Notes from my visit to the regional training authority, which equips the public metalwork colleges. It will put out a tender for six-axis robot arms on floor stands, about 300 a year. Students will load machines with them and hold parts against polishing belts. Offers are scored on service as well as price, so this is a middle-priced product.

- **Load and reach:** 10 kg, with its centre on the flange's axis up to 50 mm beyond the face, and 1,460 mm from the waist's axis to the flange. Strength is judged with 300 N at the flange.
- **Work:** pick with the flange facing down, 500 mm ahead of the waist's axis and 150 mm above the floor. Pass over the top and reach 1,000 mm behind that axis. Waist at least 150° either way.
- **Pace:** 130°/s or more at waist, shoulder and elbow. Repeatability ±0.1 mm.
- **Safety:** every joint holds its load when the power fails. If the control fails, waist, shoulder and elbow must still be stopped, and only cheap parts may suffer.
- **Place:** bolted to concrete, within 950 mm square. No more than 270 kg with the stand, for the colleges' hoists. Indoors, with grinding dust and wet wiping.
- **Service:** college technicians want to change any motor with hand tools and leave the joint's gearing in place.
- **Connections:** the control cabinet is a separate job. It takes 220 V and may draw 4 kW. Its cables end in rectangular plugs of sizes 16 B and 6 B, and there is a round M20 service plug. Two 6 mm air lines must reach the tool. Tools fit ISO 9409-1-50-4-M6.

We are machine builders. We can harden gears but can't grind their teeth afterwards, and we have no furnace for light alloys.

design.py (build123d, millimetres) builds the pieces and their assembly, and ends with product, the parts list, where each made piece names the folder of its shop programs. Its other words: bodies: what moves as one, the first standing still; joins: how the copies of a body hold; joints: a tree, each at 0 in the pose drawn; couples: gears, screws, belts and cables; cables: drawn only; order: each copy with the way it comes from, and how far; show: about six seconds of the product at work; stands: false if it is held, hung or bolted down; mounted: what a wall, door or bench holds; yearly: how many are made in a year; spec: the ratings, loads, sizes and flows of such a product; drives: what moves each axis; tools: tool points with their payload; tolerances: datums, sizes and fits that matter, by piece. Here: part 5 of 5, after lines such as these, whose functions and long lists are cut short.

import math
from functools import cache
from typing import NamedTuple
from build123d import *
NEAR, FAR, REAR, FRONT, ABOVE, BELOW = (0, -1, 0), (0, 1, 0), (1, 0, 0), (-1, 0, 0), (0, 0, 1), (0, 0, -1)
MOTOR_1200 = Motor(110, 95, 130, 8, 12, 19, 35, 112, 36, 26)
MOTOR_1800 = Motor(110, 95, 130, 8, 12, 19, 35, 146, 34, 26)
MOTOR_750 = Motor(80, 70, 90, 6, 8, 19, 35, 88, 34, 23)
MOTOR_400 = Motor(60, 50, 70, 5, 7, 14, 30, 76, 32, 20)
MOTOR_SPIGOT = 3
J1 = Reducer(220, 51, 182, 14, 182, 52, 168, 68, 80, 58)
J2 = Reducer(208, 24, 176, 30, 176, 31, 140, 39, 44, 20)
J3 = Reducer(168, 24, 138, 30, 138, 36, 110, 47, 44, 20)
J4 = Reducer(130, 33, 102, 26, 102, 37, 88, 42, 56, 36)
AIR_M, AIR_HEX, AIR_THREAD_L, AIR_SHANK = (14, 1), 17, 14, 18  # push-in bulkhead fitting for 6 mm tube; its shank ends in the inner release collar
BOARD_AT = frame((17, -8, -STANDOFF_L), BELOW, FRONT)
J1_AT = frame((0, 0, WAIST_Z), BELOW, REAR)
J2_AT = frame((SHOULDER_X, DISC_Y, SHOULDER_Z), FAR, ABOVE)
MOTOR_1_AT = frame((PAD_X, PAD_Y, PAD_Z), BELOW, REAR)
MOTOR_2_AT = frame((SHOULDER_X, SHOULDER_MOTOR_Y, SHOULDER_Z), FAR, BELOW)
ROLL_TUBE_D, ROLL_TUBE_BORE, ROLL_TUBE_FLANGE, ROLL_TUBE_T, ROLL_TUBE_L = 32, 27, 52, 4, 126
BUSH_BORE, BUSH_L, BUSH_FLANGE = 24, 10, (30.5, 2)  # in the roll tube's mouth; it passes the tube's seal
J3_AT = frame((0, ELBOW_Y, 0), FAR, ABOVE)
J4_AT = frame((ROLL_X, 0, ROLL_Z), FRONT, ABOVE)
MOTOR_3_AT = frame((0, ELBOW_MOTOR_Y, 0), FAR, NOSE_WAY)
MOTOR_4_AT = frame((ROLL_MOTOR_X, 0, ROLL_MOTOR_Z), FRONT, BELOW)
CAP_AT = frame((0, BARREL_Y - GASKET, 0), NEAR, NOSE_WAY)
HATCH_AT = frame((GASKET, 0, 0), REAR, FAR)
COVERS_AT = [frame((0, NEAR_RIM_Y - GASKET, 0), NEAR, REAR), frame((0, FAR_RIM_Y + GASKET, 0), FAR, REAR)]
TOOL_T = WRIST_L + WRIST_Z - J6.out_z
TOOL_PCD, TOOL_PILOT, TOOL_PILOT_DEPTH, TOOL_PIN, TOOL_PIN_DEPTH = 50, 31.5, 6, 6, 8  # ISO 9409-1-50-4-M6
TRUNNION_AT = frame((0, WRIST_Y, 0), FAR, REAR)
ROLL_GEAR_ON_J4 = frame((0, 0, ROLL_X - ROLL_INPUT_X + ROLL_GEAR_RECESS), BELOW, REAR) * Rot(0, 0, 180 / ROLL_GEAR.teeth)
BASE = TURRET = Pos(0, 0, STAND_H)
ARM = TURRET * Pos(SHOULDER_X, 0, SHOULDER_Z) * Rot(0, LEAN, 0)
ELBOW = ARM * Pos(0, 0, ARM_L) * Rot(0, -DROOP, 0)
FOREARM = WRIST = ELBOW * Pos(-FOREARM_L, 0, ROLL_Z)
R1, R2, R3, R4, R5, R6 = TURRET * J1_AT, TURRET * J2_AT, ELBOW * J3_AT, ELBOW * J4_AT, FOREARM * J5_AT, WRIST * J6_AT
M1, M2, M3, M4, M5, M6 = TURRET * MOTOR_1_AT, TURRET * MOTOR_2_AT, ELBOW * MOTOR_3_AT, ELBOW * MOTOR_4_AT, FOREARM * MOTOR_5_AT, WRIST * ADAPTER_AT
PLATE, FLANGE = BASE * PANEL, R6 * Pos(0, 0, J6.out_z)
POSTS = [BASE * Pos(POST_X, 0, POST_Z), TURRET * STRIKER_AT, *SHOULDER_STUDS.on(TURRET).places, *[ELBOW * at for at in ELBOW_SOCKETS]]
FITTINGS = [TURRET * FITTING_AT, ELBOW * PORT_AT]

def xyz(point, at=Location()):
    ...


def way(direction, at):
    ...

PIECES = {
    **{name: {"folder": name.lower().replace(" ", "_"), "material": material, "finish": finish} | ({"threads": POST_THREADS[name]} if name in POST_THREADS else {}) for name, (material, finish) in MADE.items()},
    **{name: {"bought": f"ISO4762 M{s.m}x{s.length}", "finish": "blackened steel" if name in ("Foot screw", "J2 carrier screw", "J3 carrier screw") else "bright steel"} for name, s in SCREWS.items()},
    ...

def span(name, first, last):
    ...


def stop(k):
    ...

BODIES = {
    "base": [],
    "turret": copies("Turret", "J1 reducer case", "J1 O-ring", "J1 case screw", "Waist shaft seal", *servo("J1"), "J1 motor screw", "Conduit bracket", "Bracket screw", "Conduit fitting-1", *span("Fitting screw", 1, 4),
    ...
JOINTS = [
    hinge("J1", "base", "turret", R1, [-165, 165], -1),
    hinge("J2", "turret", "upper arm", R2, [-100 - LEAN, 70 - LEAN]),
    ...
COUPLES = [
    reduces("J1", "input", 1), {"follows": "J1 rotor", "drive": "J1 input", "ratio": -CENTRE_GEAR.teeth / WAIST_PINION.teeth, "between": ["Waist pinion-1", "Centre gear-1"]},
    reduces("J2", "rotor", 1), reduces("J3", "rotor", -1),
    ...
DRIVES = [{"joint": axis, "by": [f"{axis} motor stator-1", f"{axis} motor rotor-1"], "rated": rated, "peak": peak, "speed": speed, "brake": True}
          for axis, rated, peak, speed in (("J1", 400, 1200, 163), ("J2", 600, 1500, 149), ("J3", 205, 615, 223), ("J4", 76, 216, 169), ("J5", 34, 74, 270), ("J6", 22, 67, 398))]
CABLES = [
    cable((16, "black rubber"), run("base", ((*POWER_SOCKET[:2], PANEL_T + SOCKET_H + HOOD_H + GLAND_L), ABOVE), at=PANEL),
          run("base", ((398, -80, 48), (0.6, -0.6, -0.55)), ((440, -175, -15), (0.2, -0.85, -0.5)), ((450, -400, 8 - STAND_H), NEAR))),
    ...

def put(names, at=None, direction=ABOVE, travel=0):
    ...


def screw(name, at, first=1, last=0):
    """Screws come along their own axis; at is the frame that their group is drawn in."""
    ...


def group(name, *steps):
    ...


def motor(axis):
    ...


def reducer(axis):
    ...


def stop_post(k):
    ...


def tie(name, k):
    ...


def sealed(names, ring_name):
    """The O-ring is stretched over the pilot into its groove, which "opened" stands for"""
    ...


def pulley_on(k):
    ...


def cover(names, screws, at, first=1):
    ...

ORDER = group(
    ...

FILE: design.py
    group("J1 drive", put(motor("J1")), put(["Waist pinion"], M1, ABOVE, 40), screw("Waist pinion screw", M1)),

    put(["J1 motor O-ring"], M1, BELOW, 10), put(["@J1 drive"], M1, BELOW, 100), screw("J1 motor screw", M1),

    group("J2 gearing", sealed(reducer("J2"), "J2 O-ring")), put(["@J2 gearing"], R2, ABOVE, 50), screw("J2 case screw", R2), stop_post(3), stop_post(4),
    group("J2 drive", put(motor("J2")), put(["Input pinion-1"], M2, ABOVE, 40), screw("Input pinion screw", M2, 1)),
    put(["@J2 drive"], M2, BELOW, 90), screw("J2 motor screw", M2),
    put(["Conduit bracket"], TURRET, FAR, 40), screw("Bracket screw", TURRET), cover(["Conduit fitting-1"], "Fitting screw", FITTINGS[0]),
    group("upper arm", put(["Upper arm"]), put(span("Hub O-ring", 1, 2), ARM, NEAR, 10), put(span("Grease plug", 5, 6), ARM, FAR, 12)),
    put(["@upper arm"], R2, ABOVE, 70), screw("J2 carrier screw", R2), put(span("Conduit clamp", 1, 2), ARM, FAR, 20), screw("Clamp screw", ARM),

    group("J3 gearing", sealed(reducer("J3"), "J3 O-ring")),
    group("J3 drive", put(motor("J3")), put(["Input pinion-2"], M3, ABOVE, 40), screw("Input pinion screw", M3, 2)),
    group("J4 gearing", sealed(reducer("J4"), "J4 O-ring"), put(["Roll gear"], R4, BELOW, 20), screw("Roll gear screw", R4 * ROLL_GEAR_ON_J4)),
    group("J4 drive", put(motor("J4")), put(["Roll pinion"], M4, ABOVE, 40), put(["Pinion set screw"], M4, REAR, 10), put(["J4 motor O-ring"], M4, ABOVE, 50)),
    group("elbow", put(["Elbow housing"]), put(["Shaft seal-2"], M3, BELOW, 90), put(["Shaft seal-3"], R4, ABOVE, 80), put(["Grease plug-4"], ELBOW, REAR, 12),
          put(["@J3 gearing"], R3, ABOVE, 50), screw("J3 case screw", R3), put(["@J3 drive"], M3, BELOW, 160), screw("J3 motor screw", M3),
          put(["@J4 gearing"], R4, ABOVE, 70), screw("J4 case screw", R4), put(["@J4 drive"], M4, BELOW, 170), screw("J4 motor screw", M4),
          put(span("Grease plug", 7, 8), ELBOW, FAR, 12), stop_post(5), stop_post(6), put(["Elbow grommet"], FITTINGS[1], ABOVE, 20), cover(["Conduit fitting-2"], "Fitting screw", FITTINGS[1], 5)),
    put(["@elbow"], R3, BELOW, 40), screw("J3 carrier screw", R3),
    group("forearm", put(["Forearm tube"]), put(["Roll cable tube"], R4, ABOVE, 200), screw("Roll tube screw", R4), put(["Roll tube bush"], R4, BELOW, BUSH_L + 2),
          put(["Forearm fork"], R4, ABOVE, 20), put(["Fork dowel"], R4, BELOW, 80), put(["Fork screw"], R4, BELOW, 80), tie("Forearm tie", 2)),
    put(["@forearm"], R4, ABOVE, ROLL_TUBE_L), put(["J4 output screw"], R4, ABOVE, 240), put(["End cap"], R4, ABOVE, 20),

    group("J5 drive", put(motor("J5")), put(["Motor plate"], M5, ABOVE, 40), screw("J5 motor screw", M5), pulley_on(2)),
    group("J5 gearing", put(reducer("J5")), pulley_on(1)),
    group("adapter", put(["Motor adapter"]), put(["Shaft seal-4"], M6, ABOVE, 10)),
    group("J6 drive", put(motor("J6")[:-2]), put(["@adapter"], M6, ABOVE, 40), screw("J6 motor screw", M6), put(["J6 wave generator"], M6, ABOVE, 40), screw("Wave generator screw", R6),
          put(["Adapter O-ring"], M6, ABOVE, 30), put(reducer("J6")[:2], M6, ABOVE, 40), screw("Adapter screw", M6)),
    group("trunnion", put(["Wrist trunnion"]), put(["Support bearing outer ring", "Support bearing inner ring"], R5, BELOW, 30)),
    put(["@J5 gearing"], R5, BELOW, 80), screw("J5 case screw", R5),
    {"put": ["Wrist barrel-1"], "path": [way((0, 2.5, 0), FOREARM), way((-160, 0, 0), FOREARM)]}, screw("J5 output screw", R5),
    put(["@J6 drive"], R6, ABOVE, 150), screw("J6 case screw", R6), put(motor("J6")[-2:], R5, ABOVE, 80),  # the plugs go on through the barrel's open port
    put(["@trunnion"], R5, ABOVE, 80), screw("Trunnion screw", WRIST * TRUNNION_AT), tie("Wrist tie", 3),
    put(["Tool flange"], R6, ABOVE, 20), screw("Tool flange screw", R6),
    put(["@J5 drive"], M5, ABOVE, 150), put(span("Motor plate washer", 1, 4), M5, ABOVE, 30), screw("Motor plate screw", M5),
    {"put": ["Timing belt-1"], "in_place": "wound"},  # the endless belt goes on with the plate slid inward, which is pulled taut before its screws are tightened

    group("air plate", put(["Air plate"]), put(span("Air elbow", 1, 2), FOREARM, ABOVE, AIR_SHANK + 2)), cover(["Air plate gasket", "@air plate"], "Air plate screw", FOREARM),
    put(["Earth terminal", "Earth terminal sleeve"], PLATE, ABOVE, 40), put(["Earth lock washer"], PLATE, ABOVE, 40), screw("Earth screw", BASE),
    group("connector plate", put(["Connector plate"]), put(["Brake release socket", *span("Air inlet", 1, 2)], PLATE, ABOVE, 20),
          put(["Power socket", "Encoder socket"], PLATE, ABOVE, 20), screw("Socket screw", PLATE),
          put(["Power socket levers", "Encoder socket levers"], PLATE, ABOVE, 60),
          put(span("Standoff", 1, 4), PLATE, BELOW, 10), put(["Encoder battery board"], PLATE, BELOW, 10), screw("Board screw", PLATE * BOARD_AT)),
    cover(["Connector gasket", "@connector plate"], "Connector plate screw", PLATE),
    cover(["Elbow cover gasket", "Elbow motor cover"], "Elbow cover screw", ELBOW * CAP_AT),
    cover(["Rear cover gasket", "Rear cover"], "Rear cover screw", ELBOW * HATCH_AT),
    cover(["Side cover gasket-1", "Side cover-1"], "Side cover screw", FOREARM * COVERS_AT[0]),
    cover(["Side cover gasket-2", "Side cover-2"], "Side cover screw", FOREARM * COVERS_AT[1], 7),
    [put([f"Power {part}", f"Encoder {part}"], PLATE, ABOVE, 90) for part in ("plug hood", "plug gland")],
)["steps"]


def bores(at, unit, motor_at, motor):
    """Points in a reducer's seat and in its motor's pilot."""
    return xyz((unit.pilot / 2, 0, -unit.depth / 2), at), xyz((motor.pilot / 2, 0, MOTOR_SPIGOT - 1), motor_at)


def two_axes(direct, geared):
    """A casting with one motor on its reducer's axis, and one beside it that drives spur gears. The datums are the first reducer's face and seat, and the second's seat.

    The first pilot's axis lies within 0.02 of its seat's; the reducer's maker allows 0.03.
    The gears' centres hold within 0.06. The pilots' play and the hardened gears' run-out add 0.14 at J4 and 0.17 at J1; their backlash is gone at 0.22 and 0.27.
    """
    (at, unit, *_), (seat_a, pilot_a), (seat_b, pilot_b) = direct, bores(*direct), bores(*geared)
    return {"general": "ISO 2768-mK", "datums": [xyz((unit.pilot / 2 + 3, 0, 0), at), seat_a, seat_b],
            "features": [{"at": seat_a, "size": "H7"}, *[{"at": point, "size": "H7", "position": zone} for point, zone in ((pilot_a, 0.04), (seat_b, 0.07), (pilot_b, 0.05))]]}


product = {
    "name": "Six-axis industrial robot arm, 10 kg",
    "yearly": 300,
    "pieces": PIECES,
    "bodies": BODIES,
    "joins": [
        *[[f"Stand leg-{k}", other, "weld"] for k in range(1, 5) for other in ("Stand plate-1", f"Stand shoe-{k}")],  # MAG fillet welds
        *[[*stop(k)[::-1], "press"] for k in range(1, len(POSTS) + 1)],
        ["Harness grommet-1", "Turret-1", "press"], ["Elbow grommet-1", "Elbow housing-1", "press"], ["Roll tube bush-1", "Roll cable tube-1", "press"],
        ["End cap-1", "Forearm fork-1", "press"], ["Shaft seal-4", "Motor adapter-1", "press"],
        ["Fork dowel-1", "Forearm fork-1", "press"], *[[name, "Stand plate-1", "press"] for name in span("Foot dowel", 1, 2)],
        ["Waist shaft seal-1", "Turret-1", "press"], ["Shaft seal-1", "Turret-1", "press"], ["Shaft seal-2", "Elbow housing-1", "press"], ["Shaft seal-3", "Elbow housing-1", "press"],
        ["Support bearing inner ring-1", "Wrist trunnion-1", "press"], ["Support bearing outer ring-1", "Forearm fork-1", "glue"],  # medium-strength retaining compound
    ],
    "tolerances": {
        "Turret": two_axes((J2_AT, J2, MOTOR_2_AT, MOTOR_1800), (J1_AT, J1, MOTOR_1_AT, MOTOR_1200)),
        "Elbow housing": two_axes((J3_AT, J3, MOTOR_3_AT, MOTOR_750), (J4_AT, J4, MOTOR_4_AT, MOTOR_400)),
        "together": [["Base", "Stand plate"]],
    },
    "joints": JOINTS,
    "couples": COUPLES,
    "drives": DRIVES,
    "tools": [{"on": "Tool flange-1", "at": xyz((0, 0, TOOL_T), FLANGE), "payload_kg": 10}],
    "cables": CABLES,
    "order": ORDER,
    "show": [
        {"move": {"J1": -40, "J2": -48, "J3": 6, "J5": 42}, "seconds": 1.2},
        {"move": {"J2": -5, "J3": 15, "J5": -10, "J6": 90}, "seconds": 1},
        {"move": {"J1": 130, "J2": 10, "J3": 30, "J4": 90, "J5": 60, "J6": -180}, "seconds": 1.6},
        {"move": {"J2": -42, "J3": -14, "J4": 0, "J5": 56, "J6": 180}, "seconds": 1.1},
        {"move": {"J1": 0, "J2": 0, "J3": 0, "J4": 0, "J5": 0, "J6": 0}, "seconds": 1.4},
    ],
    "stands": False,
    "mounted": span("Stand shoe", 1, 4) + span("Floor anchor", 1, 12),
    "spec": {"grams": 229000, "volts": 220, "watts": 4000, "mates": [["Tool flange-1", f"PCD {TOOL_PCD}"]],
             "loads": [{"on": "Tool flange-1", "newtons": 300, "way": list(BELOW)}]},  # the payload at three times its weight
}
